We fit ventilation in flats and small houses. Our customers want one unit that removes stale air from kitchen and bathrooms, brings in fresh air, and warms the fresh air with the heat of the stale.

Please design a wall-hung heat recovery ventilation unit to these needs:

1. Volume is 3,000 a year. It sells in the middle of the market, so cost matters, but not above service life.
2. It hangs on a plain wall in a recess 700 mm wide, 720 mm deep and 600 mm high. That includes drain and cable entries, but not the ducts. Two fitters lift it: 60 kg at most.
3. Four 125 mm ducts (EN 1506 fittings) come from above. Condensate leaves below through 12 mm pipe, and no air may be drawn back through it.
4. It moves 85 l/s each way against 100 Pa of ductwork, and holds the set flow as filters clog. Fresh air is filtered to ISO ePM1 50%.
5. At 60 l/s it returns at least 75% of the heat. Kitchen air must not mix into the fresh air.
6. On summer nights it supplies at least 65 l/s, most of it without heat recovery, and changes over by itself.
7. Outdoor air falls to -10 °C. Ice must not stop the fresh air supply.
8. It runs on a 230 V circuit fused at 10 A, and is protected to IP34.
9. Twice a year the occupant changes the filters, with no tools, no more than 2 Nm on any fixing and 500 mm of free floor in front. Opening the unit must cut the power to fans and heaters.
10. We have machining, moulding, sheet-metal work, welding, painting and electronics assembly in house or close by, and regular suppliers of castings, extrusions, rubber, foam, motors, controls and fasteners.

# The design

**What the air and the wall ask for**

At 60 l/s the air carries 0.06 × 1.2 × 1005 = 72 W/K. To return 75% of the heat, a counterflow exchanger needs NTU = 3, or 217 W/K. The fans must overcome filters, exchanger and passages as well as the 100 Pa of duct.

On the wall, a 60 kg unit with its weight about 322 mm out and 406 mm between hook and lower pads pulls at the hook with 590 × 322 / 406 = 470 N. Eight 4 mm rivets share that, at about 60 N each before prying, and carry the weight as well.

**Which heat exchanger**

A rotating wheel is compact, but carries some kitchen air round with it. A plain cross-flow block needs NTU of about 5 for 75%, two-thirds more surface. I choose a counterflow plate core with sloping ends, 466 wide, 240 high and 281 mm long.

It has 186 plates of 0.15 mm aluminium at 1.5 mm pitch: 186 × 0.0848 = 15.8 m². The target then needs 217 / 15.8 = 14 W/m²K. Ideal laminar flow in 1.35 mm gaps gives about 35, which leaves room for the cross-flow corners and uneven flow. The price is pressure, an estimated 180 Pa at 97 l/s.

Supply and extract plates alternate, each shutting the two slopes that the other leaves open. Their top, bottom and side edges sit in potting compound inside an aluminium casing; the slopes stay open for the air.

**Fans behind, core in front**

One 104 mm deep fan on each side of the core would make 466 + 208 + 40 mm of insulated wall = 714 mm, over the 700 mm recess before any inlet space. The core therefore takes the front 288 mm, where it can be drawn out, and the fans hang side by side behind it.

Outdoor air drops through the filters, crosses the core from upper right to lower left and reaches the supply fan. Room air crosses from upper left to lower right. Each fan blows straight up into its duct collar. Both fans follow the core, so both sides of its plates are under suction.

**Air flow that holds as filters clog**

Each fan has a 160 mm backward-curved impeller in glass-filled polyamide, on a bought 100 W external-rotor motor at up to 4,000 rpm. Motor speed alone does not tell the flow once a filter is dirty. A vane wheel in each outlet therefore carries two magnets past a Hall sensor, and the board trims the motor to suit.

The fans hang from an inner deck on rubber mounts, with two hand screws each. Ribs 4 mm high stiffen the deck over them.

**Summer nights and frost**

Stopping the extract fan would avoid heat recovery, but leaves the kitchen unventilated. Instead, a flap beside the core uncovers a window of 254 × 105 mm. Open, it lies over the core's inlet, and air runs through a side channel and over the deck to the supply fan.

The 2 Nm actuator turns an 82 mm arm. With the flap shut it gives 2 / 0.076 × 0.100 = 2.6 Nm at the flap, against an estimated 1.2 Nm to squeeze the foam.

The same route deals with ice: room air thaws the core while outdoor air goes round it past a 900 W heater. That lifts 60 l/s by 900 / 72 = 12 K. A second 900 W heater stands before the supply fan. Each has a 90 °C thermostat and a 130 °C cut-out.

**A door that opens in 500 mm**

A side-hinged door 589 mm wide would need more than the free floor. This door lifts off: a tongue drops behind the bottom lip, and two M6 knobs pull the top in. The 10 mm gasket closes to 7 mm, 30%. Sleeves on the knobs seat on the front rail, so the owner cannot overtighten it.

I estimate 190 N at each knob, which needs about 0.2 × 190 × 0.006 = 0.23 Nm. The rail is tied back beside each nut, because it would otherwise bow and loosen the gasket. The door liner presses a switch in the live wire, which opens when the door comes away.

**Water out, no air in**

A pressed pan falls 4 mm to a sump. The lower core support is sealed to the pan and dams off the supply side. Below hangs a polypropylene trap whose dip tube stands in at least 16 mm of water. A fork locks the trap on, and pulls out for cleaning.

**Sheet steel, moulded where the air turns**

A moulded foam interior would save pieces, but needs large tools for 3,000 units a year and puts foam beside the heaters. I use galvanised steel, 2 mm for hanger, wall bracket, damper arm and motor plates and 1 mm elsewhere. It is punched or laser cut, bent and riveted, with 18 mm foam between skin and liner, 17 mm in the door. This asks for one thickness and bend radius in each piece, flanges wide enough to rivet, and holes clear of bends.

The pan's closed basin cannot be folded, so it is pressed, as are the deck's ribs and the door's knob recesses. Collars are rolled and seam welded. Outer panels, collars, pan and lower support are powder coated.

Scroll halves, anemometer frames and the filter frame are moulded in flame-retardant polypropylene, with 2 mm walls and draft. Gaskets are die-cut sponge.

Seals of plain sponge near the heaters would rely on moving air and the cut-outs, and opening the door stops that air while the heaters are still hot. Those of door, core, fans and inner walls are therefore silicone, which costs more. It must be a soft grade, as the 190 N at each knob allows nothing stiffer. Only the flap has very soft EPDM, as silicone sponge is seldom soft enough for the actuator, and the open flap holds it about 120 mm from the heater whenever that runs. Measure the temperature of all these seals on the first unit.

Motors, heaters, actuator, filters, bearings, sensors, switch, gland and fasteners are bought. The main board hangs face down in a steel box in the warm extract air.

**Building from the pan up**

1. Fit the drain spigot and lower support to the pan, rivet in the side and back liners, and seal the corners.
2. Hang fans, partition and post-heater under the deck, and rivet it in.
3. Add bulkhead, ledge, bypass and backing plate.
4. Build collars, electric box, front rail and upper support onto the roof liner, and rivet it on.
5. Add insulation, outer panels and hanger.
6. Wire the board from below, close its box and fit the trap.
7. Slide in core and filters, and hang the door.

**Check against the brief**

1. *Volume and cost:* the processes suit 3,000 a year; not costed. *Service life:* not shown; the life of fan and vane-wheel bearings must be worked out.
2. *Size:* met. It is 600 mm wide over rivet heads, 641 mm from wall to knobs and 530 mm from trap to gland; hooking on takes 9 mm more. *Mass:* estimated at 53 kg; to be weighed. *Hanging:* prying at the rivets and the load on the wall screws are still to be calculated.
3. *Ducts and drain:* met, with 125.4 mm bores and a union for 12 mm pipe. *No air drawn back:* not met once the trap dries out; with water in it, to be tested at full suction. The trap has no check ball, so it must be filled by hand before the heating season. Before release it must get a ball that seals when dry, which may make the trap taller. Its weight, seat and place are still to be worked out and tried: it must float clear in water, drop back when dry and hold against the fans' suction. The ring of water round the dip tube is under 9 mm wide, too narrow for it, but the recess leaves 600 - 530 - 9 = 61 mm of height. The trap drops 20 mm to come off its spigot for cleaning, so it can grow by 61 - 20 = 41 mm.
4. *Flow:* to be tested. At 97 l/s I estimate 565 Pa available and 510 Pa needed, a small margin. *Holding the flow:* to be tested; 565 - 510 = 55 Pa is left for dirt in the filters. If they add more in half a year, the fans must be stronger. *Filter grade:* met by the bought filter.
5. *Heat:* to be tested; estimated at 79% in the core at 68 l/s, or 82% with the fans' heat. *Separation:* to be tested for leakage.
6. *Summer:* to be tested. The 69 × 89 mm throat limits flow to an estimated 75 l/s, and about a fifth of that still crosses the core.
7. *Frost:* to be tested.
8. *Current:* not shown at the worst; (2 × 900 + 2 × 100) / 230 = 8.7 A leaves out the motors' power factor and high mains voltage. Add these from the makers' data; over 10 A, the heaters must be smaller. *IP34:* missed as drawn; the four ceiling-hook slots in the top are 4 mm wide and let in a 2.5 mm probe. They must be left out or plugged, and the unit then tested.
9. *Service:* no tools, and 300 mm to draw filters or core: met. *Knob torque:* estimated well under 2 Nm; to be tested. *Power cut:* met by the door switch.
10. *Shop:* met; every process is one you have or can buy.

Weak spots, of which I accept only the last:
- Gasket squeeze along the front rail varies by an estimated 23 to 43%, where 25 to 40% is wanted; the rail must be made stiffer or tied back at more points.
- The liners' front flanges touch the outer panels with no thermal break, so these may sweat in frost. Their temperature must be calculated, and foam tape put between if it is below the dew point.
- Flap and bypass wall give the core no lead-in.

Another I do not accept: a dry trap lets air back until it gets its check ball, which the model does not yet have.

design.py (build123d, millimetres) builds the pieces and their assembly, and ends with product, the parts list, where each made piece names the folder of its shop programs. Its other words: bodies: what moves as one, the first standing still; joins: how the copies of a body hold; joints: a tree, each at 0 in the pose drawn; after: joints that move first; holds_by: the pair that keeps a setting, or hand, or load; stops: copies that meet at the end of a range; loops: pins that close a linkage; followers: pushed along until they touch; cables: drawn only; order: each copy with the way it comes from, and how far; show: about six seconds of the product at work; stands: false if it is held, hung or bolted down; mounted: what a wall, door or bench holds; set: formed after fitting; comes_out: pulls right out; along: threaded on before the wire is fixed; in_place: wound, tied or threaded where it sits; yearly: how many are made in a year; spec: the ratings, loads, sizes and flows of such a product. Part 1 of 3:

FILE: design.py
"""Heat recovery ventilation unit, right-hand version. x runs from the left side, y from the door's face, z from the foot of the trap."""
from math import acos, cos, degrees, radians, sin, sqrt, tan

from build123d import *


# Sheet
T, R = 1, 1  # thickness and inside bend radius
BEND = R + T
FLANGE, RIVET_IN = 15, 8.5  # a riveted flange, and its holes from the outer face
RIVET_HOLE, M4_HOLE, TAPPING_HOLE, TAPPING_PILOT = 3.2, 4.5, 4, 2.7
PLAY, CUT = 0.3, Mode.SUBTRACT

# Cabinet
WIDTH, DEPTH, HEIGHT = 598, 625, 442
BASE = 53
TOP, MIDDLE = BASE + HEIGHT, WIDTH / 2
FACE, BACK = 25, DEPTH - T  # front and rear of the side panels
EDGE, EDGE_RIVET, LID = 12, 7, TOP - 2  # their flanges; the level of the top panel
SIDE_RIVETS = [(FACE + BACK) / 2 + k * 270 for k in (-1, 0, 1)]
HOOK_SLOTS = [(FACE + BACK) / 2 + k * 220 for k in (-1, 1)]
FOAM = 18
LEFT, RIGHT, FRONT, REAR = FOAM + 2 * T, WIDTH - FOAM - 2 * T, FACE + T, 604  # inner faces of the liners
PAN, ROOF = BASE + 2 * T + FOAM, LID - 2 * T - FOAM  # undersides
PAN_RIM, PAN_WALL, LINER = 16 - PLAY, 30, PAN + BEND  # the pan's front edge; its other walls, and the feet of the liners that stand inside them
SUPPLY, EXTRACT, EXHAUST, OUTDOOR = (87, 537), (86, 125), (356, 415), (444, 125)
DUCT, COLLAR_TOP, COLLAR_FOOT = 125.4, LID + 10, ROOF - 3  # female ends for EN 1506 fittings of 125
COLLAR, COLLAR_GASKET = DUCT + 2 * T, (133, 117)
COLLAR_SLEEVE = (145, COLLAR - 1, FOAM + 0.5)
GLAND, GLAND_HOLE = (226, 108), 40.5
CORD, BUS = (4.5, 0, 9), (-6, 0, 6)  # place in the gland and diameter of the mains lead and the control lead
DRAIN, DRAIN_HOLE = (468, 159), 21
BASIN, FALL, SUMP, SUMP_DEEP = ((443, 316), (250, 556)), 4, 50, 5  # middle and size of the floor that falls to the drain's sump
SUMP_FLOOR = PAN + T - FALL - SUMP_DEEP
RING_D, RING_T, RING_GAP = 32, 4, 2.7  # the drain's sealing ring, as cut and as squeezed
WALL_GAP, CLEAT, CLEAT_WIDE, CLEAT_Z, BRACKET_T = 10, 25, 500, 474, 2  # hanger and wall bracket
HOOK = (2.2, 6.2)  # their lips overlap between these distances from the back panel, and part after a lift of 8.6
HANGER_RIVET, HANGER_HOLE = 4, 4.2
WALL_PADS = (18, BASE + FLANGE)  # in the corners, over the flanges of the side and bottom panels

# Door
DOOR_LOW, DOOR_HIGH, DOOR_INSET, DOOR_LEAN = BASE + 11, TOP - 9, 4.5, 2.5
DOOR_WIDE, DOOR_TALL = WIDTH - 2 * DOOR_INSET, DOOR_HIGH - DOOR_LOW
DOOR_FOAM = 17
DOOR_IN, LIP, LIP_HIGH = DOOR_FOAM + 2 * T, 30, 9  # the liner's inner face; lean and height of the lip under the door
LIP_Y = DOOR_IN - T + LIP_HIGH * tan(radians(LIP)) - T / cos(radians(LIP))
KNOB_Z, KNOBS = TOP - 53, (MIDDLE - 159, MIDDLE + 159)
KNOB, KNOB_HIGH, RECESS, RECESS_DEEP = 48, 10, 60, 4
KNOB_BOLT, SLEEVE, KNOB_HOLE = 3.5, 13, 15
RAIL_GIVE, TIE, BOX_TIE_Z, WALL_TIE_Z = 0.5, 20, 445, 438  # the front rail gives so much to the knobs; the ears that tie it back beside them
BADGE, BADGE_PEGS = (64, 19), 40
GASKET, SEAL, SEAL_GAP, TAPE = 10, 6, 4, 1.5  # as cut, and the gap that a seal fills
GASKET_X, GASKET_LOW, GASKET_HIGH = EDGE + 0.5, PAN + 2, ROOF - 17  # it seals on pan, liners and rail, all in one plane

# Core and what stands round it
CORE_X, CORE_Z, CORE_WIDE, CORE_HIGH, CORE_TIP = 271, PAN + 136, 466, 240, 20
SLANT = (CORE_HIGH - CORE_TIP) / 2
FOIL, PITCH, PLATES, GLUE = 0.15, 1.5, 186, 0.1  # the stack is pressed to length while its glue lines are wet
POTTING, PLATE_INSET, LIPS = 2.5, T + 1.5, {1: 9, -1: 15}  # the plates' edges dip into a bed of sealant, between the lips of a cover or a nose
CORE_LONG, BAY, CORE_GAP = PLATES * PITCH + 2 * T, 288, 6.8  # the core lies between its own gasket and the door's
CORE_END = FRONT + BAY  # the face of the backing plate
BULKHEAD, DECK_Y, SKIRT = CORE_END + 2 * T, CORE_END + 3 * T, CORE_Z - 12  # faces of bulkhead and deck; lower edge of the walls beside the core
ARCH, LEG_SEAL = 12, GASKET + 2 * T  # the backing plate laps the core so far; the leg lies behind the plate
CORE_LEFT, CORE_RIGHT, CORE_TOP = CORE_X - CORE_WIDE / 2, CORE_X + CORE_WIDE / 2, CORE_Z + CORE_HIGH / 2
SHELF = 371  # the supply filters lie here
FILTER, FINE, PAD = (213, 287), 40, 15
FRAME = (155, 287, 18)
FOOT = 24  # half the lower support's width
JAMBS, LEG, LAP = (60, 472), (268, CORE_X + FOOT), 18  # the fans pass between the bulkhead's jambs and its leg; the backing plate laps the jambs
RAIL_LOW, SWITCH, FUSE, FUSE_HOLE, FUSE_LONG = 428, (205, 441), (245, 440), 12.7, 30
PARTITION, DECK, DECK_LIP, CORE_FOOT = 289, 382, 25, CORE_Z - CORE_HIGH / 2
DIVIDER, DIVIDER_LOW = PARTITION - SEAL_GAP - T, 412  # parts extract and outdoor air above the upper support
LONG_FOOT = DECK + T + SEAL_GAP  # the long collars end in foam on the deck
BYPASS = CORE_RIGHT + SEAL_GAP
ROD, ROD_HEAD, ROD_LONG, ROD_HOLE, EAR, EAR_Y = 5, (8, 1.5), BAY - 0.5, 5.3, 16, CORE_END - 4
SUPPORT_PIVOT, CATCH, CATCH_POST, CATCH_MAGNET = (PARTITION + 9, 451), (260, 352), 25, (16, 6)  # the magnet meets the roof when the support is level

# Bypass
FLAP_PIVOT, FLAP_HIGH, FLAP_DEEP, FLAP_TAIL, FLAP_OPEN = (BYPASS - 10.5, 238), 135, 12, 6, 46.4
FLAP_SPACER = 4  # on the rod, it keeps the flap off the door's gasket
FLAP_Y = FRONT + 1.5 + FLAP_SPACER
WINDOW, WINDOW_AT = (254, 105), (169, 302.5)
ACTUATOR, ARM, ARM_T, ARM_Y, ARM_SCREWS = (545, 262), 82, 2, 62, 24
SLOT_X, SLOT_Z, SLOT_LONG, ARM_PIN = BYPASS + 6, 316.5, 56, 7.1
BRACKET_Y, CHANNEL, HEATER_Z, SHIELD = ARM_Y + 36, 212, 402, 444
ANGLE_Z, ANGLE_LONG, ANGLE_WIDE = 318, 208, 13  # the actuator bracket is screwed to two angles, and slides out forward with its heater
ARM_SHUT = degrees(acos((SLOT_X - ACTUATOR[0]) / ARM))
ARM_SWING = FLAP_OPEN - ARM_SHUT + degrees(acos((SLOT_X - FLAP_PIVOT[0] - (ACTUATOR[0] - FLAP_PIVOT[0]) * cos(radians(FLAP_OPEN))
                                                 - (ACTUATOR[1] - FLAP_PIVOT[1]) * sin(radians(FLAP_OPEN))) / ARM))

# Fans
WALL, DRAFT = 2, 1  # of mouldings
OUTLET_X, OUTLET, MOUTH, HALF = -90, 104, 110, 52  # the outlet's middle, width and level; depth of a scroll half
SPIRAL = ((-20, 122), (8, 94))  # centre and radius of the lower and the upper arc
IMPELLER, EYE, BLADES, BLADE_HIGH, HUB_Z = 160, 120, 7, 47, -21
BLADE, BLADE_T = RadiusArc((EYE / 2 - 10, 0), Vector(IMPELLER / 2 - 1.3, 0).rotate(Axis.Z, 42), -75), 2.4  # a blade's centre line, and its thickness at the root
CLIP_AT = Plane(BLADE @ 0 + (0, 0, 3), x_dir=BLADE % 0.05).location  # a balancing clip straddles a blade's inlet edge, where the spin presses it on
STATOR_PCD, ROTOR_PCD, GRILLE_PCD, ROTOR, STATOR, MOTOR_PLATE = 58, 72, 144, 60, 84, 2
HANGERS, NUT_Y, GRILLE_T = (-10, 60), MOUTH - 6, 2.5
MOUNT, MOUNT_HOLE, OUTLET_GASKET = 3, 10, (120, 102, 4)  # each fan hangs so far under the deck, on rubber; the gasket's bore grips the anemometer's ring as the fan settles
DECK_RIBS, RIB_LONG, RIB_WIDE, RIB_HIGH = ((194, 465), (453, 465)), 232, 6, 4  # a rib in the deck carries each fan: their middles, and their flat tops
SCROLL_SCREWS = [Vector(x, 0) + Vector(r + WALL + 7.5, 0).rotate(Axis.Z, a) for (x, r), angles in zip(SPIRAL, ((215, 270, 325), (30, 70))) for a in angles]
RING, VANES, VANE_Z, VANE_RISE = 100, 6, 10, 8  # anemometer
VANE_ENDS = ((8.5, 4), (RING / 2 - 4, 7))  # radius and half chord at root and tip
VANE_HUB, VANE_BEARING, MAGNET, MAGNET_R = 10, (3, 7, 3), 4, 6.8  # two ball bearings 683 in the hub; two magnets, one north up and one south up, balance each other
HALL_Z, HALL_HOLE = DECK - MOUNT + VANE_Z + 17, 6

# Trap
CUP, CUP_FLAT, CUP_LOW, OUTFALL, OUTFALL_END = 23, 19.5, -45, -25, 32
DIP, GROOVE, FORK, NOSE = 20, 17.2, 3.2, -17  # the drain spigot, the groove that the locking piece grips, and its end
GROOVE_LOW = -WALL - FORK - PLAY
DIP_TOP, DIP_FOOT, CUP_FLOOR = -7, CUP_LOW - 4, CUP_LOW - 7  # the dip tube stands in the cup

# Electrics
BOX_X, BOX_WIDE, BOX_Z, BOX_LIP, STANDOFF = 152, 118, 400, 12, 8
BOX_MIDDLE, BOX_TOP, BOX_LONG = BOX_X + BOX_WIDE / 2, ROOF + T - STANDOFF, BAY + T - 2 * PLAY  # warm extract air surrounds the box, above as well
BOARD, BOARD_T, BOARD_Y, BOARD_HOLES = (108, 184), 1.6, 217, (98, 87, 2, 3)  # the holes' pitches and counts
TERMINALS = {name: (-30, y) for name, y in {"supply": -77, "post-heater": -57, "heater": -20, "damper": 29, "supply fan": 54, "exhaust fan": 76}.items()}
SOCKETS = {name: (40, 76 - 15 * k) for k, name in enumerate(
    ("supply speed", "exhaust speed", "supply flow", "exhaust flow", "probe 1", "probe 2", "probe 3", "probe 4", "probe 5", "sensor", "bus"))}
GROMMET, SMALL_GROMMET, CONNECTOR, PROBE_HOLE, SENSOR_HOLE, HEATER_SCREWS, HEATER_LONG = 25, 12, 25, 8, 16, 54, 193
ENTRY, LANES = 40, [Vector(13, 0).rotate(Axis.Z, 40 * k) for k in range(9)]  # a cable entry, and its nine holes
UP, DOWN, AHEAD, BEHIND, WEST, EAST = (0, 0, 1), (0, 0, -1), (0, -1, 0), (0, 1, 0), (-1, 0, 0), (1, 0, 0)


def lying(x, y, z):
    return Pos(x, y, z)


def facing(x, y, z):
    return Pos(x, y, z) * Plane.XZ.location


def siding(x, y, z):
    return Pos(x, y, z) * Plane.YZ.location


def row(way, xs, ys, zs):
    """Places for fasteners whose heads look along way."""
    xs, ys, zs = (v if isinstance(v, (list, tuple)) else [v] for v in (xs, ys, zs))
    return [Plane((x, y, z), z_dir=way).location for x in xs for y in ys for z in zs]


def both(x):
    return (x, WIDTH - x)


def sides(x, ys, zs):
    return row(WEST, x, ys, zs) + row(EAST, WIDTH - x, ys, zs)


# Where each sheet piece has its corner
SIDE_AT, TOP_AT, BOTTOM_AT = siding(0, FACE, BASE), lying(T, FACE, LID - T), lying(BEND, FACE, BASE + T)
BACK_AT, SILL_AT, HANGER_AT = facing(T, DEPTH, BASE + T), lying(EDGE + PLAY, FACE, BASE + 2 * T), siding(MIDDLE, DEPTH, CLEAT_Z)
LEFT_AT, RIGHT_AT, REAR_AT = siding(LEFT - T, FRONT, LINER), siding(RIGHT, FRONT, LINER), facing(LEFT - 2 * T, REAR + T, LINER)
PAN_AT, ROOF_AT, RAIL_AT = lying(LEFT - 2 * T, FRONT, PAN), lying(3, FRONT + BEND, ROOF), facing(LEFT + PLAY, FRONT + T, RAIL_LOW)
DECK_AT, PARTITION_AT, PLATE_AT = lying(LEFT, DECK_Y, DECK), siding(PARTITION, DECK_Y, CORE_FOOT), facing(CORE_X, CORE_END + T, CORE_Z)
BULKHEAD_AT, DAM_AT, DIVIDER_AT = facing(LEFT, DECK_Y, SKIRT), lying(CORE_X, REAR, PAN + T), siding(DIVIDER, FRONT + T, DIVIDER_LOW)
BYPASS_AT, CHANNEL_AT = siding(BYPASS, FRONT, SKIRT), lying(BYPASS + T, FRONT, CHANNEL)
BRACKET_AT, LEDGE_AT = facing(BYPASS + T + PLAY, BRACKET_Y + T, CHANNEL + T), facing(LEFT, CORE_END - T, CORE_Z)
ANGLES = [lying(BYPASS + T, BRACKET_Y + T, ANGLE_Z), lying(RIGHT, BRACKET_Y + T, ANGLE_Z) * Rot(Y=180)]
FLAP_AT = siding(BYPASS - SEAL_GAP - T, FLAP_Y, FLAP_PIVOT[1] - FLAP_TAIL)
SUPPORT_AT, CATCH_AT = siding(PARTITION, FRONT + 1.5, CORE_TOP + SEAL_GAP), siding(PARTITION, *CATCH)
BOX_AT, COVER_AT = lying(BOX_X + BOX_WIDE, FRONT + T + PLAY, BOX_TOP) * Rot(Y=180), lying(BOX_X - BOX_LIP, FRONT + T + PLAY, BOX_Z - T)
BOARD_AT = lying(BOX_MIDDLE, BOARD_Y, BOX_TOP - STANDOFF) * Rot(Y=180)  # it hangs face down, over the cover
DOOR_AT, DOOR_LINER_AT = facing(DOOR_INSET, T, DOOR_LOW), facing(DOOR_INSET, DOOR_IN, DOOR_LOW + T)
CORE_AT, TRAP_AT = facing(CORE_X, CORE_END - CORE_GAP, CORE_Z), lying(*DRAIN, BASE + T)
STRAP_AT = Pos(0, 50)  # on the core's front
FANS = [facing(x - OUTLET_X, y, DECK - MOUNT - MOUTH - WALL) for x, y in (SUPPLY, EXHAUST)]
HUBS = [fan * Pos(0, 0, HUB_Z) for fan in FANS]
OUTLETS = [lying(x, y, DECK - MOUNT) for x, y in (SUPPLY, EXHAUST)]
HALLS = [facing(x, y - COLLAR / 2, HALL_Z) for x, y in (SUPPLY, EXHAUST)]
HEATERS = [lying(190, 362, DECK) * Rot(X=180), facing(ACTUATOR[0], BRACKET_Y + T, HEATER_Z) * Rot(X=180) * Rot(Z=90)]
ACTUATOR_AT = facing(ACTUATOR[0], BRACKET_Y, ACTUATOR[1])
ARM_AT = facing(ACTUATOR[0], ARM_Y, ACTUATOR[1]) * Rot(Z=ARM_SHUT)

# Blind rivets, seam by seam
FRAME_RIVETS = (110, 280, 450)
SEAMS = {
    "pan": sides(LEFT - 2 * T, (90, 315, 540), PAN + PAN_WALL - EDGE_RIVET) + row(BEHIND, both(150), REAR + 2 * T, PAN + PAN_WALL - EDGE_RIVET),  # above the front rim
    "corner": sides(LEFT - 2 * T, REAR + T - RIVET_IN, (140, 285, 430)),
    "partition": row(BEHIND, PARTITION + T - RIVET_IN, REAR + T, (150, 300)),
    "foot": row(UP, PARTITION + T - RIVET_IN, (340, 440), CORE_FOOT + T),
    "leg": row(AHEAD, LEG[0] + RIVET_IN, BULKHEAD, (130, 280)),
    "lintel": row(AHEAD, (100, 300, 450), BULKHEAD, DECK - 16),
    "jamb": row(WEST, LEFT - T, BULKHEAD + RIVET_IN, (230, 430)),
    "bulkhead": row(UP, (80, 300, 450), BULKHEAD + RIVET_IN, ROOF + T),
    "divider": row(UP, DIVIDER + RIVET_IN, (70, 270), ROOF + T),
    "deck": sides(LEFT - T, (380, 560), DECK + T - RIVET_IN) + row(BEHIND, both(150), REAR + T, DECK + T - RIVET_IN),
    "deck top": row(UP, PARTITION + T - RIVET_IN, (370, 550), DECK + T),
    "ledge": row(WEST, LEFT - T, (70, 270), CORE_Z - 21),
    "channel": row(EAST, RIGHT + T, (70, 270), CHANNEL + T - RIVET_IN),
    "bracket": row(EAST, RIGHT + T, BRACKET_Y + T + RIVET_IN, (ANGLE_Z - 84, ANGLE_Z + 84)),
    "drive": row(WEST, BYPASS, BRACKET_Y + T + RIVET_IN, (ANGLE_Z - 84, ANGLE_Z + 84)),
    "rail": row(UP, (60, 340, 540), FRONT + 12, ROOF + 2 * T),
    "box ties": row(AHEAD, (BOX_X + RIVET_IN, BOX_X + BOX_WIDE - RIVET_IN), FRONT, BOX_TIE_Z),
    "wall tie": row(AHEAD, BYPASS + T - RIVET_IN, FRONT, WALL_TIE_Z),
    "roof": row(UP, both(LEFT - RIVET_IN), (60, 315, 570), ROOF + T) + row(UP, both(200), REAR + RIVET_IN, ROOF + T),
    "bypass": row(UP, BYPASS + RIVET_IN, (60, 270), ROOF + T),
    "sill": row(DOWN, both(150), FACE + RIVET_IN, BASE + T),
    "side top": sides(0, SIDE_RIVETS, TOP - 7.5),
    "side foot": row(DOWN, both(EDGE_RIVET), SIDE_RIVETS, BASE),
    "side front": row(AHEAD, both(EDGE_RIVET), FACE, FRAME_RIVETS),
    "top front": row(AHEAD, (100, MIDDLE, WIDTH - 100), FACE, ROOF - 5),
    "side rear": row(BEHIND, both(EDGE_RIVET), DEPTH, FRAME_RIVETS),
    "back": row(BEHIND, both(150), DEPTH, BASE + T + RIVET_IN),
    "door": row(UP, both(224), 11, DOOR_HIGH) + row(DOWN, both(45), 11, DOOR_LOW),
}
HANGER_RIVETS = row(BEHIND, [MIDDLE + (k - 3.5) * 66 for k in range(8)], DEPTH, LID - RIVET_IN)  # through hanger, back panel and top flange
PLATE_SCREWS = (row(AHEAD, (JAMBS[0] - LAP / 2, 215, 390), CORE_END, DECK - 16) + row(AHEAD, (JAMBS[0] - LAP / 2, JAMBS[1] + LAP / 2), CORE_END, 280)
                + row(AHEAD, (BOX_X - 20, JAMBS[1] + LAP / 2), CORE_END, ROOF - 17))
COVER_SCREWS = row(DOWN, (BOX_X - 7, BOX_X + BOX_WIDE + 7), (90, 250), BOX_Z - T)
BOX_SCREWS = row(UP, (BOX_MIDDLE - 30, BOX_MIDDLE + 30), (62, 270), ROOF + T)
BOX_SPACERS = [at * Pos(0, 0, -T - STANDOFF) for at in BOX_SCREWS]
BRACKET_SCREWS = row(AHEAD, (BYPASS + T + 8, RIGHT - 8), BRACKET_Y, (ANGLE_Z - 97, ANGLE_Z + 97))
FAN_SCREWS = [lying(x - OUTLET_X + h, y, DECK + T) for x, y in (SUPPLY, EXHAUST) for h in HANGERS]
HEATER_BOLTS = [at * Pos(k * HEATER_SCREWS / 2, 0, -T) * Rot(X=180) for at in HEATERS for k in (-1, 1)]
ACTUATOR_HOLES = [(0, -18), (0, 95)]
ACTUATOR_BOLTS = [ACTUATOR_AT * Pos(x, y, -T) * Rot(X=180) for x, y in ACTUATOR_HOLES]
STANDOFFS = [BOARD_AT * at * Pos(0, 0, -STANDOFF) for at in GridLocations(*BOARD_HOLES).locations]
EARTHS = row(DOWN, (BOX_X + 100, BOX_X + 25), 80, BOX_TOP) + row(BEHIND, BOX_X + 25, FRONT, SWITCH[1])  # for the mains lead alone; for fans and heaters; bonding the cabinet
DOOR_NUTS = row(BEHIND, KNOBS, FRONT + T, KNOB_Z)
CONNECTORS = [lying(x, y, DECK + T) for x, y in ((256, 580), (527, 480), (255, 440))]  # of the fans and the post-heater
ENTRIES = row(BEHIND, (BOX_MIDDLE + 28, BOX_MIDDLE - 28), DECK_Y, BOX_Z + 27)  # for mains and for signals
CORD_GROMMETS = [lying(*GLAND, z) for z in (ROOF + T, BOX_TOP)]
DRIVE_GROMMET = ACTUATOR_AT * Pos(0, -39, -T) * Rot(X=180)
SADDLES = [lying(x, DECK_Y + 18, DECK + T) * Rot(Z=90) for x in (330, 495)] + [facing(RIGHT - 13, BULKHEAD, 320), lying(RIGHT - 20, 200, CHANNEL + T)]
DECK_PROBES = [lying(x, y, DECK + T) for x, y in ((40, 468), (180, 468), (470, 352))]
BOX_PROBE, SENSOR = row(EAST, BOX_X + T, (200, 160), BOX_Z + 22)
WALL_PROBE, = row(BEHIND, BYPASS - 9, DECK_Y, 440)
MOTOR_BOLTS = [[at * p * Pos(0, 0, -HALF - MOTOR_PLATE) * Rot(X=180) for p in PolarLocations(STATOR_PCD / 2, 3, 90).locations] for at in FANS]
MOTOR_PLATE_SCREWS = [[at * p * Pos(0, 0, -HALF - MOTOR_PLATE) * Rot(X=180) for p in PolarLocations(GRILLE_PCD / 2, 6).locations] for at in FANS]
ROTOR_BOLTS = [[at * p * Pos(0, 0, 2.5) for p in PolarLocations(ROTOR_PCD / 2, 3).locations] for at in HUBS]
ARM_BOLTS = [ARM_AT * Pos(k * ARM_SCREWS / 2, 0, ARM_T) for k in (-1, 1)]
CASING_SCREWS = [[at * Pos(p.X, p.Y, 2.5) for p in SCROLL_SCREWS] + [at * p * Pos(0, 0, HALF + GRILLE_T) for p in PolarLocations(GRILLE_PCD / 2, 4, 45).locations] for at in FANS]
FASTENERS = {"Machine screw": sum(MOTOR_BOLTS + ROTOR_BOLTS, []) + ARM_BOLTS + ACTUATOR_BOLTS + HEATER_BOLTS[2:] + BOX_SCREWS,
             "Tapping screw": sum(CASING_SCREWS + MOTOR_PLATE_SCREWS, []) + PLATE_SCREWS + COVER_SCREWS + BRACKET_SCREWS, "Blind rivet": sum(SEAMS.values(), [])}

def folded(plane, path, start, end, t=T):
    """Adds sheet of one section. path: the corners of one face, with the metal on its left."""
    corners = [Vector(p) for p in path]
    ways = [(b - a).normalized() for a, b in zip(corners, corners[1:])]
    near = [corners[0]]
    for corner, a, b in zip(corners[1:], ways, ways[1:]):
        setback = t * (R + (a.cross(b).Z > 0)) * tan(radians(a.get_angle(b) / 2))
        near += [corner - a * setback, corner + b * setback]
    near.append(corners[-1])
    far = [p + ways[k // 2].rotate(Axis.Z, 90) * t for k, p in enumerate(near)]
    with BuildSketch(plane.offset(start)) as section:
        with BuildLine():
            for face in (near, far):
                for k, (a, b) in enumerate(zip(face, face[1:])):
                    TangentArc(a, b, tangent=ways[k // 2]) if k % 2 else Line(a, b)
            Line(near[0], far[0])
            Line(near[-1], far[-1])
        make_face()
    extrude(section.sketch, end - start, dir=plane.z_dir)


def block(x0, x1, y0, y1, z0=0, z1=T, mode=Mode.ADD):
    with Locations((x0, y0, z0)):
        Box(x1 - x0, y1 - y0, z1 - z0, align=Align.MIN, mode=mode)

def tray(wide, long, **flanges):
    """Adds a plate with flanges at its west, east, south or north edge: a height (negative: downward), or (height, from, to, outward lip)."""
    x0, x1, y0, y1 = (BEND * (side in flanges) for side in ("west", "east", "south", "north"))
    block(x0, wide - x1, y0, long - y1)
    edges = {"west": ((0, 0), (-1, 0), (0, 1)), "east": ((wide, 0), (1, 0), (0, -1)), "south": ((0, 0), (0, -1), (-1, 0)), "north": ((0, long), (0, 1), (1, 0))}
    for side, flange in flanges.items():
        at, out, along = edges[side]
        whole = (y0, long - y1) if out[0] else (x0, wide - x1)
        for high, start, end, *lip in flange if isinstance(flange, list) else [flange if isinstance(flange, tuple) else (flange, *whole)]:
            path = [(0, 0), (0, high - T), (lip[0], high - T)] if lip else [(0, 0), (0, high)] if high > 0 else [(-T, 0), (-T, T + high)]
            folded(Plane(at, x_dir=out, z_dir=along), [(-2 * BEND, 0), *path], *sorted((start * sum(along), end * sum(along))))


def holes(place, d, spots):
    """Cuts holes at places in the cabinet, in the piece that stands at place."""
    with Locations([place.inverse() * spot for spot in spots]):
        Cylinder(d / 2, 7, mode=CUT)


def rivet_holes(place, *seams):
    holes(place, RIVET_HOLE, [spot for seam in seams for spot in SEAMS[seam]])


def ports(level, *centres):
    return [lying(x, y, level) for x, y in centres]


def dimple(at, mouth, deep):
    """A round recess with walls at 45 degrees, pressed in from at along its -z."""
    for drop, mode in ((T, Mode.ADD), (0, CUT)):
        with Locations(at * Pos(0, 0, -drop)):
            Cone(mouth / 2 - deep, mouth / 2, deep, align=(Align.CENTER, Align.CENTER, Align.MAX), mode=mode)


def turned(*profile, mode=Mode.ADD):
    """Revolves (r, z) corners about z."""
    with BuildSketch(Plane.XZ) as section:
        Polygon(*profile, align=None)
    revolve(section.sketch, Axis.Z, mode=mode)


def post(d, z0, z1, mode=Mode.ADD, draft=0):
    """A round from z0 to z1 at the current locations; with draft it narrows toward z1."""
    narrow = d / 2 - abs(z1 - z0) * tan(radians(draft))
    with Locations(Pos(0, 0, z0) * Rot(X=180 * (z1 < z0))):
        foot = (Align.CENTER, Align.CENTER, Align.MIN)
        Cone(d / 2, narrow, abs(z1 - z0), align=foot, mode=mode) if draft else Cylinder(d / 2, abs(z1 - z0), align=foot, mode=mode)


# Outer panels
def make_side_panel():
    with BuildPart() as panel:
        tray(BACK - FACE, HEIGHT, west=EDGE, east=EDGE, south=EDGE, north=EDGE)
        rivet_holes(SIDE_AT, "side top", "side foot", "side front", "side rear")
        with Locations([(y - FACE, HEIGHT, EDGE_RIVET) for y in HOOK_SLOTS]):
            Box(40, 4, 4, mode=CUT)  # for ceiling hooks
    return panel.part


def make_top_panel():
    wide, between = WIDTH - 2 * T, (EDGE - T + PLAY, WIDTH - EDGE - T - PLAY)
    with BuildPart() as panel:
        tray(wide, BACK - FACE, west=-FLANGE, east=-FLANGE, south=(-36, *between), north=(-FLANGE, *between))
        rivet_holes(TOP_AT, "side top", "top front")
        holes(TOP_AT, HANGER_HOLE, HANGER_RIVETS)
        holes(TOP_AT, COLLAR + 1, ports(LID, SUPPLY, EXTRACT, EXHAUST, OUTDOOR))
        holes(TOP_AT, GLAND_HOLE, ports(LID, GLAND))
        with Locations([(x - T, y - FACE) for x in both(EDGE_RIVET) for y in HOOK_SLOTS]):
            Box(4, 40, 4, mode=CUT)
    return panel.part


def make_bottom_panel():
    wide = WIDTH - 2 * BEND
    with BuildPart() as panel:
        tray(wide, BACK - FACE, north=(FLANGE, EDGE - BEND + PLAY, wide - EDGE + BEND - PLAY))
        folded(Plane.YZ, [(LIP_Y - FACE - (LIP_HIGH - T) * tan(radians(LIP)), LIP_HIGH - T), (LIP_Y - FACE, 0), (BEND, 0)], 0, wide)
        rivet_holes(BOTTOM_AT, "side foot", "sill", "back")
        holes(BOTTOM_AT, DRAIN_HOLE + 1, ports(BASE, DRAIN))
    return panel.part


def make_back_panel():
    with BuildPart() as panel:
        tray(WIDTH - 2 * T, LID - BASE - T)
        rivet_holes(BACK_AT, "side rear", "back")
        holes(BACK_AT, HANGER_HOLE, HANGER_RIVETS)
    return panel.part


def make_sill():
    with BuildPart() as sill:
        tray(WIDTH - 2 * (EDGE + PLAY), FLANGE, south=FOAM + 1)
        rivet_holes(SILL_AT, "sill")
    return sill.part


def cleat_line(y):
    return (y, -y / tan(radians(CLEAT)))


def make_hanger():
    with BuildPart() as hanger:
        folded(Plane.XY, [(0, LID - T - CLEAT_Z), (0, 0), cleat_line(HOOK[1])], -CLEAT_WIDE / 2, CLEAT_WIDE / 2, t=BRACKET_T)
        holes(HANGER_AT, HANGER_HOLE, HANGER_RIVETS)
    return hanger.part


def make_wall_bracket():
    with BuildPart() as bracket:
        folded(Plane.XY, [(WALL_GAP, -90), cleat_line(WALL_GAP), cleat_line(HOOK[0])], -CLEAT_WIDE / 2, CLEAT_WIDE / 2, t=BRACKET_T)
        holes(HANGER_AT, 7, row(BEHIND, both(75) + both(105), DEPTH + WALL_GAP, (CLEAT_Z - 45, CLEAT_Z - 75)))
    return bracket.part


def make_collar(low, probe=False):
    with BuildPart() as collar:
        post(COLLAR, 0, COLLAR_TOP - low)
        post(DUCT, 0, COLLAR_TOP - low, CUT)
        if probe:
            holes(Location(), HALL_HOLE, row(AHEAD, 0, -DUCT / 2, HALL_Z - low))
    return collar.part


def make_long_collar():
    return make_collar(LONG_FOOT, probe=True)


def make_short_collar():
    return make_collar(COLLAR_FOOT)


# Liners and inner walls
def make_side_liner(place, out, *seams):
    with BuildPart() as liner:
        tray(REAR - FRONT - R, ROOF - LINER, west=out * (LEFT - 2.5), north=out * (LEFT - 3))
        rivet_holes(place, "pan", "corner", "deck", "roof", "side front", *seams)
    return liner.part


def make_left_liner():
    return make_side_liner(LEFT_AT, -1, "ledge", "jamb")


def make_right_liner():
    return make_side_liner(RIGHT_AT, 1, "channel", "bracket")


def make_back_liner():
    with BuildPart() as liner:
        corner = (FLANGE, PAN + PAN_WALL + T - LINER, ROOF - LINER - BEND)
        tray(RIGHT - LEFT + 4 * T, ROOF - LINER, west=corner, east=corner, north=-FLANGE)
        rivet_holes(REAR_AT, "pan", "corner", "partition", "deck", "roof")
    return liner.part


def basin(drop):
    """The hollow in the pan's floor, so much below its upper face: it falls from all round to the sump."""
    floors = []
    for level, at, size in ((0, *BASIN), (-FALL, DRAIN, (SUMP + 14, SUMP + 14))):
        with BuildSketch(Plane.XY.offset(T - drop + level)) as floor, Locations(Vector(at) - (LEFT - 2 * T, FRONT)):
            Rectangle(*size)
        floors.append(floor.sketch)
    mouth = SUMP / 2 + drop * tan(radians(22.5))
    with BuildPart() as hollow:
        loft(floors)
        with Locations(PAN_AT.inverse() * lying(*DRAIN, SUMP_FLOOR - drop)):
            Cone(mouth - SUMP_DEEP, mouth, SUMP_DEEP, align=(Align.CENTER, Align.CENTER, Align.MIN))
    return hollow.part


def pan_tray():
    with BuildPart() as pan:
        tray(RIGHT - LEFT + 4 * T, REAR + 2 * T - FRONT, west=PAN_WALL, east=PAN_WALL, south=PAN_RIM, north=PAN_WALL)
    return pan.part


def make_pan():
    flat, under, over = pan_tray(), basin(T), basin(0)
    with BuildPart() as pan:
        add(flat)
        add(under)
        add(over, mode=CUT)
        holes(PAN_AT, DRAIN_HOLE, ports(SUMP_FLOOR, DRAIN))
        rivet_holes(PAN_AT, "pan")
    return pan.part


def make_roof_liner():
    with BuildPart() as roof:
        tray(WIDTH - 6, REAR + FLANGE - FRONT - BEND)
        rivet_holes(ROOF_AT, "roof", "rail", "bypass", "bulkhead", "divider")
        holes(ROOF_AT, COLLAR, ports(ROOF, SUPPLY, EXTRACT, EXHAUST, OUTDOOR))
        holes(ROOF_AT, GROMMET, CORD_GROMMETS[:1])
        holes(ROOF_AT, M4_HOLE, BOX_SCREWS)
    return roof.part


def make_front_rail():
    with BuildPart() as rail:
        tray(RIGHT - LEFT - 2 * PLAY, ROOF + 2 * T - RAIL_LOW, north=-20, south=[(-10, 4, 130), (-10, 408, 471)])  # stiffened under each nut
        block(BYPASS + T - LEFT, RIGHT, 0, SHIELD + 2 - RAIL_LOW, mode=CUT)  # lets the heater's shield out
        holes(RAIL_AT, 4, EARTHS[2:])
        rivet_holes(RAIL_AT, "rail", "top front", "box ties", "wall tie")
        holes(RAIL_AT, 8.7, DOOR_NUTS)
        holes(RAIL_AT, FUSE_HOLE, row(AHEAD, FUSE[0], FRONT, FUSE[1]))
        holes(RAIL_AT, ROD_HOLE, row(AHEAD, SUPPORT_PIVOT[0], FRONT, SUPPORT_PIVOT[1]))
        with Locations(RAIL_AT.inverse() * facing(SWITCH[0], FRONT, SWITCH[1])):
            Box(14.2, 14.2, 4, mode=CUT)
    return rail.part


def make_fan_deck():
    with BuildPart() as deck:
        tray(RIGHT - LEFT, REAR - DECK_Y, west=-FLANGE, east=-FLANGE, south=-DECK_LIP, north=-FLANGE)
        block(15, 120, 20, 140, mode=CUT)  # lets the bypassed air down to the supply fan
        for level, mode in ((T, Mode.ADD), (0, CUT)):
            with BuildSketch(Plane.XY.offset(level)) as ribs, Locations([(x - LEFT, y - DECK_Y) for x, y in DECK_RIBS]):
                SlotOverall(RIB_LONG + 2 * RIB_HIGH, RIB_WIDE + 2 * RIB_HIGH, rotation=90)
            extrude(ribs.sketch, RIB_HIGH, taper=45, mode=mode)
        rivet_holes(DECK_AT, "deck", "deck top", "lintel")
        for d, spots in ((RING + 2 * WALL + 3, ports(DECK, SUPPLY, EXHAUST)), (MOUNT_HOLE, FAN_SCREWS), (M4_HOLE, HEATER_BOLTS[:2]),
                         (M4_HOLE, [at * Pos(0, 0, -3 * T) for at in PLATE_SCREWS[:3]]), (CONNECTOR, CONNECTORS), (PROBE_HOLE, DECK_PROBES)):
            holes(DECK_AT, d, spots)
    return deck.part


def make_partition():
    high = DECK - CORE_FOOT
    with BuildPart() as wall:
        tray(REAR - DECK_Y, high, west=(LEG[0] - PARTITION - T, BEND, high - DECK_LIP), east=(-FLANGE, BEND, high - FLANGE), south=-FLANGE, north=-FLANGE)
        rivet_holes(PARTITION_AT, "partition", "deck top", "foot", "leg")
    return wall.part


def make_bulkhead():
    wide, high, deck = BYPASS + T - LEFT, ROOF - SKIRT, DECK + T - SKIRT
    left, right, leg_left, leg_right, box = (x - LEFT for x in (*JAMBS, *LEG, BOX_X))
    land = 11
    with BuildPart() as wall:
        tray(wide, high, west=[(-FLANGE, 0, deck - FLANGE - BEND), (-FLANGE, deck + BEND, high - BEND)], north=-FLANGE)
        block(left, right, 0, deck - DECK_LIP, mode=CUT)
        block(leg_left, leg_right, CORE_FOOT + PLAY - SKIRT, deck)
        with BuildSketch():  # openings for an arm, to the screws of fans and post-heater
            Polygon((land, deck), (box - 14, deck), (box - 14, high - land - 30), (box - 44, high - land), (land, high - land), align=None)
            with Locations((box + BOX_WIDE + 16, deck)):
                Rectangle(right - box - BOX_WIDE - 16, high - land - deck, align=Align.MIN)
        extrude(amount=T, mode=CUT)
        rivet_holes(BULKHEAD_AT, "leg", "lintel", "jamb", "bulkhead")
        for d, spots in ((TAPPING_PILOT, [at * Pos(0, 0, -2 * T) for at in PLATE_SCREWS]), (ENTRY, ENTRIES), (PROBE_HOLE, [WALL_PROBE])):
            holes(BULKHEAD_AT, d, spots)
    return wall.part


def make_backing_plate(thick=T):
    """It comes off 80 downward, then forward between ledge and bypass wall."""
    x0, x1, low, high = LEFT + T - CORE_X, BYPASS - T - CORE_X, SKIRT - CORE_Z, ROOF - 0.5 - CORE_Z
    tip, flat, crest = CORE_WIDE / 2 - ARCH, CORE_WIDE / 2 - SLANT - 5, CORE_HIGH / 2 - ARCH
    arch = [(-tip, low), (-tip, crest - tip + flat), (-flat, crest)]
    with BuildPart() as plate:
        with BuildSketch():
            Polygon((x0, high), (x0, low), *arch, *[(-x, y) for x, y in arch[::-1]], (x1, low), (x1, high), align=None)
        extrude(amount=thick)
        block(x0, JAMBS[0] - LAP - CORE_X, low + 50, DECK - 8 - CORE_Z, 0, thick, CUT)
        block(JAMBS[1] + LAP - CORE_X, x1, low + 50, high, 0, thick, CUT)
        block(BOX_X - T - CORE_X, BOX_X + BOX_WIDE + T - CORE_X, BOX_Z - 0.5 - CORE_Z, high, 0, thick, CUT)
        holes(PLATE_AT, TAPPING_HOLE, PLATE_SCREWS)
    return plate.part


def make_lower_support():
    high = CORE_FOOT - PAN - 2 * T
    with BuildPart() as rail:  # it runs the pan's whole depth, and dams the condensate; its top is just above the pan's rim
        folded(Plane.XZ, [(-FOOT - 14, 0), (-FOOT, 0), (-FOOT, high), (FOOT, high), (FOOT, 0), (FOOT + 14, 0)], 0, REAR - FRONT - BEND)
        rivet_holes(DAM_AT, "foot")
    return rail.part


def make_ledge():
    out, top = CORE_LEFT - SEAL_GAP - LEFT, CORE_TIP / 2 + SEAL_GAP
    with BuildPart() as ledge:  # its slope takes the foot of the extract filter
        folded(Plane.XY, [(T, -28), (T, -13), (out, -13), (out, top), (1, top + out - 1)], 0, BAY - T)
        rivet_holes(LEDGE_AT, "ledge")
    return ledge.part


def make_upper_support():
    long, high = EAR_Y - FRONT - 2, SUPPORT_PIVOT[1] + EAR / 2 - CORE_TOP - SEAL_GAP
    ear = (EAR, high - EAR, high)
    with BuildPart() as support:
        tray(long, high, west=ear, east=ear, south=19)
        block(0, long + 4, BEND + 2, high - EAR - 2)
        holes(SUPPORT_AT, ARM_PIN, [CATCH_AT])
        holes(SUPPORT_AT, ROD_HOLE, row(AHEAD, SUPPORT_PIVOT[0], (FRONT + 2, EAR_Y), SUPPORT_PIVOT[1]))
    return support.part


def make_filter_rail():
    with BuildPart() as rail:
        folded(Plane.XZ, [(0, FLANGE), (0, 0), (FLANGE, 0)], -138, 138)
    return rail.part


def make_divider():
    high, low = ROOF - DIVIDER_LOW, SUPPORT_PIVOT[1] - EAR / 2 - DIVIDER_LOW
    with BuildPart() as wall:  # its ear is the rear bearing of the upper support
        tray(EAR_Y - FRONT, high, east=(21, low, low + EAR), north=FLANGE)
        block(0, BAY - 1.5, 0, low - 2)
        block(0, BAY - 1.5, low + EAR + 2, high - BEND - 2)
        holes(DIVIDER_AT, ROD_HOLE, row(AHEAD, SUPPORT_PIVOT[0], EAR_Y, SUPPORT_PIVOT[1]))
        rivet_holes(DIVIDER_AT, "divider")
    return wall.part


def make_electric_box():
    high = BOX_TOP - BOX_Z
    with BuildPart() as box:  # open below; the front rail and the bulkhead are its ends
        side = (high, 0, BOX_LONG, BOX_LIP)
        tray(BOX_WIDE, BOX_LONG, west=side, east=side)
        block(-BOX_LIP, BOX_WIDE + BOX_LIP, BOX_LONG - 4, BOX_LONG, high - BEND - 1, high, CUT)  # lets the backing plate down
        tie = (BOX_TOP - BOX_TIE_Z - TIE / 2, BOX_TOP - BOX_TIE_Z + TIE / 2)
        block(0, BOX_WIDE, 0, BEND + T, tie[0] - T, tie[1] + T, CUT)
        block(0, BOX_WIDE, 0, T, 0, tie[0], CUT)  # the ears pass the end of the brake's punch
        folded(Plane.XY, [(0, 2 * BEND), (0, -PLAY), (FLANGE, -PLAY)], *tie)
        folded(Plane.XY, [(BOX_WIDE - FLANGE, -PLAY), (BOX_WIDE, -PLAY), (BOX_WIDE, 2 * BEND)], *tie)
        rivet_holes(BOX_AT, "box ties")
        for d, spots in ((ARM_PIN, BOX_SPACERS), (4.2, STANDOFFS), (4, EARTHS[:2]), (GROMMET, CORD_GROMMETS[1:]), (TAPPING_PILOT, COVER_SCREWS),
                         (PROBE_HOLE, [BOX_PROBE]), (SENSOR_HOLE, [SENSOR])):
            holes(BOX_AT, d, spots)
    return box.part


def make_box_cover():
    inside = (BOX_LIP + T + PLAY, BOX_LIP + BOX_WIDE - T - PLAY)
    with BuildPart() as cover:
        tray(BOX_WIDE + 2 * BOX_LIP, BOX_LONG - 2.5, south=(RAIL_LOW + 5 - BOX_Z, *inside), north=(10, *inside))
        holes(COVER_AT, TAPPING_HOLE, COVER_SCREWS)
    return cover.part

# Bypass
def make_bypass_wall():
    low, long = SKIRT, BULKHEAD - FRONT
    ear = (-EAR - 1, FLAP_PIVOT[1] - low - 5, FLAP_PIVOT[1] - low + 11)
    with BuildPart() as wall:
        tray(EAR_Y + T - FRONT, ROOF - low, west=ear, east=ear, north=FLANGE)
        block(0, long, 0, ear[1] - 2)
        block(0, long, ear[2] + 2, RAIL_LOW - low - 1)
        block(BEND, long, ear[2] + 2, ROOF - low - BEND - 2)
        tie = (WALL_TIE_Z - TIE / 2 - low, WALL_TIE_Z + TIE / 2 - low)
        block(0, 2 * BEND, tie[0] - T, tie[1] + T, mode=CUT)
        folded(Plane.ZX, [(T - FLANGE, T), (T, T), (T, 3 * BEND)], *tie)
        with Locations((WINDOW_AT[0] - FRONT, WINDOW_AT[1] - low)):
            Box(*WINDOW, 4, mode=CUT)
        holes(BYPASS_AT, ROD_HOLE, row(AHEAD, FLAP_PIVOT[0], (FRONT, EAR_Y), FLAP_PIVOT[1]))
        rivet_holes(BYPASS_AT, "bypass", "drive", "wall tie")
    return wall.part

def make_bypass_floor():
    with BuildPart() as floor:
        wide, side = RIGHT - BYPASS - T, (-FLANGE, 0, BAY - 5)
        tray(wide, DECK_Y - FRONT, west=side, east=side, north=(DECK + 2 * T - CHANNEL, PLAY / 2, wide - PLAY / 2, 10))  # the leads pass over a round edge
        rivet_holes(CHANNEL_AT, "channel")
    return floor.part


def make_actuator_bracket():
    with BuildPart() as bracket:  # its top shields the roof from the heater
        tray(RIGHT - BYPASS - T - 2 * PLAY, SHIELD - CHANNEL - T, west=FLANGE, east=FLANGE, north=-HEATER_LONG)
        holes(BRACKET_AT, M4_HOLE, ACTUATOR_BOLTS + HEATER_BOLTS[2:])
        holes(BRACKET_AT, SMALL_GROMMET, [DRIVE_GROMMET])
        holes(BRACKET_AT, TAPPING_HOLE, BRACKET_SCREWS)
    return bracket.part


def make_channel_angle():
    with BuildPart() as angle:
        folded(Plane.XY, [(0, FLANGE), (0, 0), (ANGLE_WIDE, 0)], -ANGLE_LONG / 2, ANGLE_LONG / 2)
        holes(ANGLES[0], TAPPING_PILOT, BRACKET_SCREWS[:2])
        rivet_holes(ANGLES[0], "drive")
    return angle.part


def make_flap():
    with BuildPart() as flap:
        tray(EAR_Y - 0.5 - FLAP_Y, FLAP_HIGH, west=(-FLAP_DEEP, 0, FLAP_HIGH - BEND), east=(-FLAP_DEEP, 0, FLAP_HIGH - BEND), north=-FLAP_DEEP)
        holes(FLAP_AT, ROD_HOLE, row(AHEAD, FLAP_PIVOT[0], (FLAP_Y, EAR_Y), FLAP_PIVOT[1]))
    return flap.part


def make_slotted_bracket():
    out = SLOT_X - BYPASS + SEAL_GAP
    with BuildPart() as bracket:
        tray(out + 9, SLOT_LONG + 12, west=FLANGE - 3)
        with BuildSketch():
            with Locations((out, SLOT_LONG / 2 + 6)):
                SlotOverall(SLOT_LONG + 1, ARM_PIN + 0.4, rotation=90)
        extrude(amount=T, mode=CUT)
    return bracket.part


def make_arm():
    with BuildPart() as arm:
        with BuildSketch():
            Circle(19)
            SlotCenterPoint((ARM / 2, 0), (ARM, 0), 15)
            with GridLocations(ARM_SCREWS, 0, 2, 1):
                Circle(M4_HOLE / 2, mode=CUT)
            with Locations((ARM, 0)):
                Circle(ARM_PIN / 2, mode=CUT)
        extrude(amount=ARM_T)
    return arm.part


def make_rod():
    with BuildPart() as rod:
        post(ROD_HEAD[0], 0, ROD_HEAD[1])
        post(ROD, 0, -ROD_LONG)
    return rod.part


# Core
def core_outline(inset):
    x, y, cut = CORE_WIDE / 2 - inset, CORE_HIGH / 2 - inset, SLANT - inset * (2 - sqrt(2))
    quarter = [(x, y - cut), (x - cut, y)]
    half = quarter + [(-u, v) for u, v in quarter[::-1]]
    return half + [(-u, -v) for u, v in half]


def core_ribs(hand, level, mode=Mode.ADD):
    """Raised edges that shut two of the four sloping faces, and ribs that space a plate from the next one and guide the air."""
    rise, slope = PITCH - FOIL - GLUE, 25
    run, shut = 2 * rise / tan(radians(slope)), sum(map(Vector, core_outline(PLATE_INSET)[:2]), Vector()) / 2
    ribs = [((x, 12 * hand + y), 0, 30, 2) for x in (-80, 0, 80) for y in (-75, -25, 25, 75)]  # short, so that their hollow backs give the air no fast lane
    ribs += [((k * x, -k * hand * y), -45 * hand, long, 2) for x, y, long in ((160, 4, 90), (140, 60, 40)) for k in (-1, 1)]
    ribs += [((k * hand * shut.X, k * shut.Y), -45 * hand, 200, 10) for k in (-1, 1)]
    for at, angle, long, wide in ribs:
        with BuildSketch(Plane.XY.offset(level)) as rib, Locations(at):
            Rectangle(long + run, wide + run, rotation=angle)
        extrude(rib.sketch, rise, taper=90 - slope, mode=mode)


def make_core_plate(hand):
    with BuildPart() as plate:
        block(-CORE_WIDE, CORE_WIDE, -CORE_HIGH, CORE_HIGH, 0, FOIL)
        core_ribs(hand, FOIL)
        core_ribs(hand, 0, CUT)
        with BuildSketch():
            Polygon(*core_outline(PLATE_INSET), align=None)
        extrude(amount=PITCH, mode=Mode.INTERSECT)
    return plate.part


def make_supply_plate():
    return make_core_plate(-1)


def make_extract_plate():
    return make_core_plate(1)


def make_core_end():
    with BuildPart() as end:
        with BuildSketch():
            Polygon(*core_outline(T), align=None)
        extrude(amount=T)
    return end.part


def make_core_front():
    blank = make_core_end()
    with BuildPart() as end:
        add(blank)
        holes(Location(), 4, [STRAP_AT])
    return end.part


def casing_line(corner, inset):
    """The side that starts at that corner of the outline, with a lip on each sloping face."""
    before, a, b, after = (Vector(core_outline(inset)[k]) for k in range(corner - 1, corner + 3))
    middle, lip = sum(map(Vector, (core_outline(0)[corner], core_outline(0)[corner + 1])), Vector()) / 2, LIPS[corner] - inset * tan(radians(22.5))
    return [p - middle for p in (a + (before - a).normalized() * lip, a, b, b + (after - b).normalized() * lip)]


def make_core_strip(corner):
    with BuildPart() as strip:
        folded(Plane.XY, casing_line(corner, 0), 0, CORE_LONG)
    return strip.part


def make_potting(corner):
    with BuildPart() as bed:  # it shuts every channel along this side
        with BuildSketch(Plane.XY.offset(T)):
            Polygon(*casing_line(corner, T), *casing_line(corner, T + POTTING)[::-1], align=None)
        extrude(amount=CORE_LONG - 2 * T)
    return bed.part


def make_core_cover():
    return make_core_strip(1)


def make_core_nose():
    return make_core_strip(-1)


def make_filter_frame():
    wide, long, high = FRAME
    with BuildPart() as frame:
        for inset, level, mode in ((0, 0, Mode.ADD), (WALL, WALL, CUT)):
            with BuildSketch(Plane.XY.offset(high)):
                RectangleRounded(wide - 2 * inset, long - 2 * inset, 4 - inset)
            extrude(amount=level - high, taper=DRAFT, mode=mode)
        with BuildSketch(), GridLocations(70, 45, 2, 6):
            RectangleRounded(67, 42, 3)
        extrude(amount=WALL, mode=CUT)
    return frame.part


# Door
def make_door_skin():
    deep = FACE - T
    with BuildPart() as skin:
        block(BEND, DOOR_WIDE - BEND, BEND, DOOR_TALL - BEND)
        section = [(T - DOOR_LEAN, T - deep), (T, 0), (DOOR_WIDE - T, 0), (DOOR_WIDE + DOOR_LEAN - T, T - deep)]
        folded(Plane.XZ, section, BEND - DOOR_TALL, -BEND)
        section = [(T, 2 * T - DOOR_IN), (T, 0), (DOOR_TALL - T, 0), (DOOR_TALL - T, T - deep)]
        folded(Plane.YZ, section, BEND, DOOR_WIDE - BEND)
        for x in KNOBS:
            dimple(DOOR_AT.inverse() * facing(x, 0, KNOB_Z), RECESS, RECESS_DEEP)
        holes(DOOR_AT, KNOB_HOLE, row(AHEAD, KNOBS, RECESS_DEEP, KNOB_Z))
        holes(DOOR_AT, 3.2, row(AHEAD, both(MIDDLE - BADGE_PEGS / 2), 0, KNOB_Z))
        rivet_holes(DOOR_AT, "door")
    return skin.part


def make_door_liner():
    with BuildPart() as liner:
        tray(DOOR_WIDE, DOOR_TALL - 2 * T, north=(FLANGE, 3, DOOR_WIDE - 3), south=[(FLANGE, 20, 60), (FLANGE, DOOR_WIDE - 60, DOOR_WIDE - 20)])
        knee = BASE + LIP_HIGH - DOOR_LOW
        folded(Plane.YZ, [(2 * BEND, T), (knee, T), (knee - 6, T - 6 * tan(radians(LIP)))], 65, DOOR_WIDE - 65)  # this tongue wedges down the lip
        holes(DOOR_LINER_AT, KNOB_HOLE, row(AHEAD, KNOBS, DOOR_IN, KNOB_Z))
        rivet_holes(DOOR_LINER_AT, "door")
    return liner.part


def make_knob():
    bar, high, bolt = 16, KNOB_HIGH, Pos(0, 0, KNOB_BOLT) * make_door_bolt()
    with BuildPart() as knob:
        post(KNOB - 0.6, 0, high, draft=2)
        fillet(knob.edges().sort_by(Axis.Z)[-1], 2.5)
        with BuildSketch(Plane.XZ):
            Trapezoid(bar + 0.6, high + 1, 88, align=(Align.CENTER, Align.MIN))
        extrude(amount=KNOB, both=True, mode=Mode.INTERSECT)
        post(KNOB, 0, WALL)
        block(1 - KNOB / 2, KNOB / 2 - 1, -0.6, 0.6, WALL, WALL + 1)
        with BuildSketch(), GridLocations(0, 27.5, 1, 2):  # cored from behind
            RectangleRounded(12, 13.5, 2)
        extrude(amount=high - 2.5, taper=2, mode=CUT)
        post(SLEEVE, 0, RECESS_DEEP - FRONT + RAIL_GIVE, draft=DRAFT)  # seats on the front rail once that has given, and so sets the gasket's squeeze
        add(bolt, mode=CUT)
    return knob.part


def make_door_bolt():  # ISO 4017 M6x35
    with BuildPart() as bolt:
        with BuildSketch():
            RegularPolygon(5, 6, major_radius=False)
        extrude(amount=4)
        post(6, 0, -35)
    return bolt.part


def make_badge():
    with BuildPart() as badge:
        with BuildSketch():
            RectangleRounded(*BADGE, 2)
        extrude(amount=2.5)
        fillet(badge.edges().group_by(Axis.Z)[-1], 1)
        with GridLocations(BADGE_PEGS, 0, 2, 1):
            post(2.8, 0, -2.5)
    return badge.part


# Foam
def make_slab(wide, long, thick, *cuts):
    """cuts: (x, y, diameter) from the slab's corner."""
    with BuildPart() as slab:
        with BuildSketch():
            Rectangle(wide, long, align=Align.MIN)
            for x, y, d in cuts:
                with Locations((x, y)):
                    Circle(d / 2, mode=CUT)
        extrude(amount=thick)
    return slab.part


def make_side_insulation():
    return make_slab(BACK - FACE - 4, ROOF - BASE - 3, FOAM)


def make_back_insulation():
    return make_slab(RIGHT - LEFT + 2, ROOF - BASE - 3, FOAM)


def make_bottom_insulation():
    return make_slab(RIGHT - LEFT + 2, REAR - FRONT, FOAM, (DRAIN[0] - LEFT + T, DRAIN[1] - FRONT - T, RECESS + 4))


def make_top_insulation():
    cuts = [(*at, COLLAR_SLEEVE[0]) for at in (SUPPLY, EXTRACT, EXHAUST, OUTDOOR)] + [(*GLAND, RECESS + 4)] + [(at.position.X, at.position.Y, 16) for at in BOX_SCREWS]
    return make_slab(WIDTH - 6, BACK - FACE - 4, FOAM, *[(x - 3, y - FRONT - T, d) for x, y, d in cuts])


def make_door_insulation():
    return make_slab(DOOR_WIDE - 4, DOOR_TALL - 4, DOOR_FOAM, *[(x - DOOR_INSET - 2, KNOB_Z - DOOR_LOW - 2, RECESS + 4) for x in KNOBS])


def make_door_gasket():
    cuts = [(x, KNOB_Z, SLEEVE + 1) for x in KNOBS] + [(*SWITCH, 10), (*FUSE, 12)]
    slab = make_slab(WIDTH - 2 * GASKET_X, GASKET_HIGH - GASKET_LOW, GASKET, *[(x - GASKET_X, z - GASKET_LOW, d) for x, z, d in cuts])
    with BuildPart() as gasket:  # it presses on the rim of the core only
        add(slab)
        with BuildSketch(), Locations((CORE_X - GASKET_X, CORE_Z - GASKET_LOW)):
            Polygon(*core_outline(10), align=None)
        extrude(amount=GASKET, mode=CUT)
    return gasket.part


def make_core_gasket():
    with BuildPart() as gasket:  # an arch on the core's rear end, which seals on the backing plate
        with BuildSketch():
            Polygon(*core_outline(0), align=None)
            Polygon(*core_outline(ARCH), align=None, mode=CUT)
        extrude(amount=GASKET)
        split(bisect_by=Plane.XZ.offset(CORE_Z - SKIRT), keep=Keep.BOTTOM)
    return gasket.part


def make_leg_seal():  # under the arch; it reaches the bulkhead's leg, and parts supply from exhaust air
    return make_slab(FLANGE, CORE_HIGH - ARCH, LEG_SEAL)


def make_flap_gasket():
    with BuildPart() as gasket:  # semi-closed-cell EPDM of 4 kPa, as for dampers; it laps the wall by 5, so that the actuator can squeeze it
        with BuildSketch():
            Rectangle(WINDOW[0] + 10, WINDOW[1] + 10)
            Rectangle(WINDOW[0] - 10, WINDOW[1] - 10, mode=CUT)
        extrude(amount=SEAL)
    return gasket.part


def make_plate_gasket():
    return make_backing_plate(TAPE)


def make_divider_pad():  # keeps the cold divider dry, and shuts its ends
    return make_slab(BAY + 0.6, ROOF - DIVIDER_LOW, SEAL)


def make_collar_sleeve():  # closed-cell pipe insulation, tight on the collar and glued to the top panel: no water gets in beside a duct
    return make_washer(*COLLAR_SLEEVE)


def make_outlet_gasket():
    return make_washer(*OUTLET_GASKET)


def make_collar_gasket():
    return make_washer(*COLLAR_GASKET, SEAL)


def make_seal():
    with BuildPart() as seal:
        Box(BAY - 3, 15, SEAL, align=(Align.CENTER, Align.CENTER, Align.MIN))
    return seal.part


def make_sealing_ring():  # the clip under the pan keeps it squeezed
    return make_washer(RING_D, DIP, RING_T)
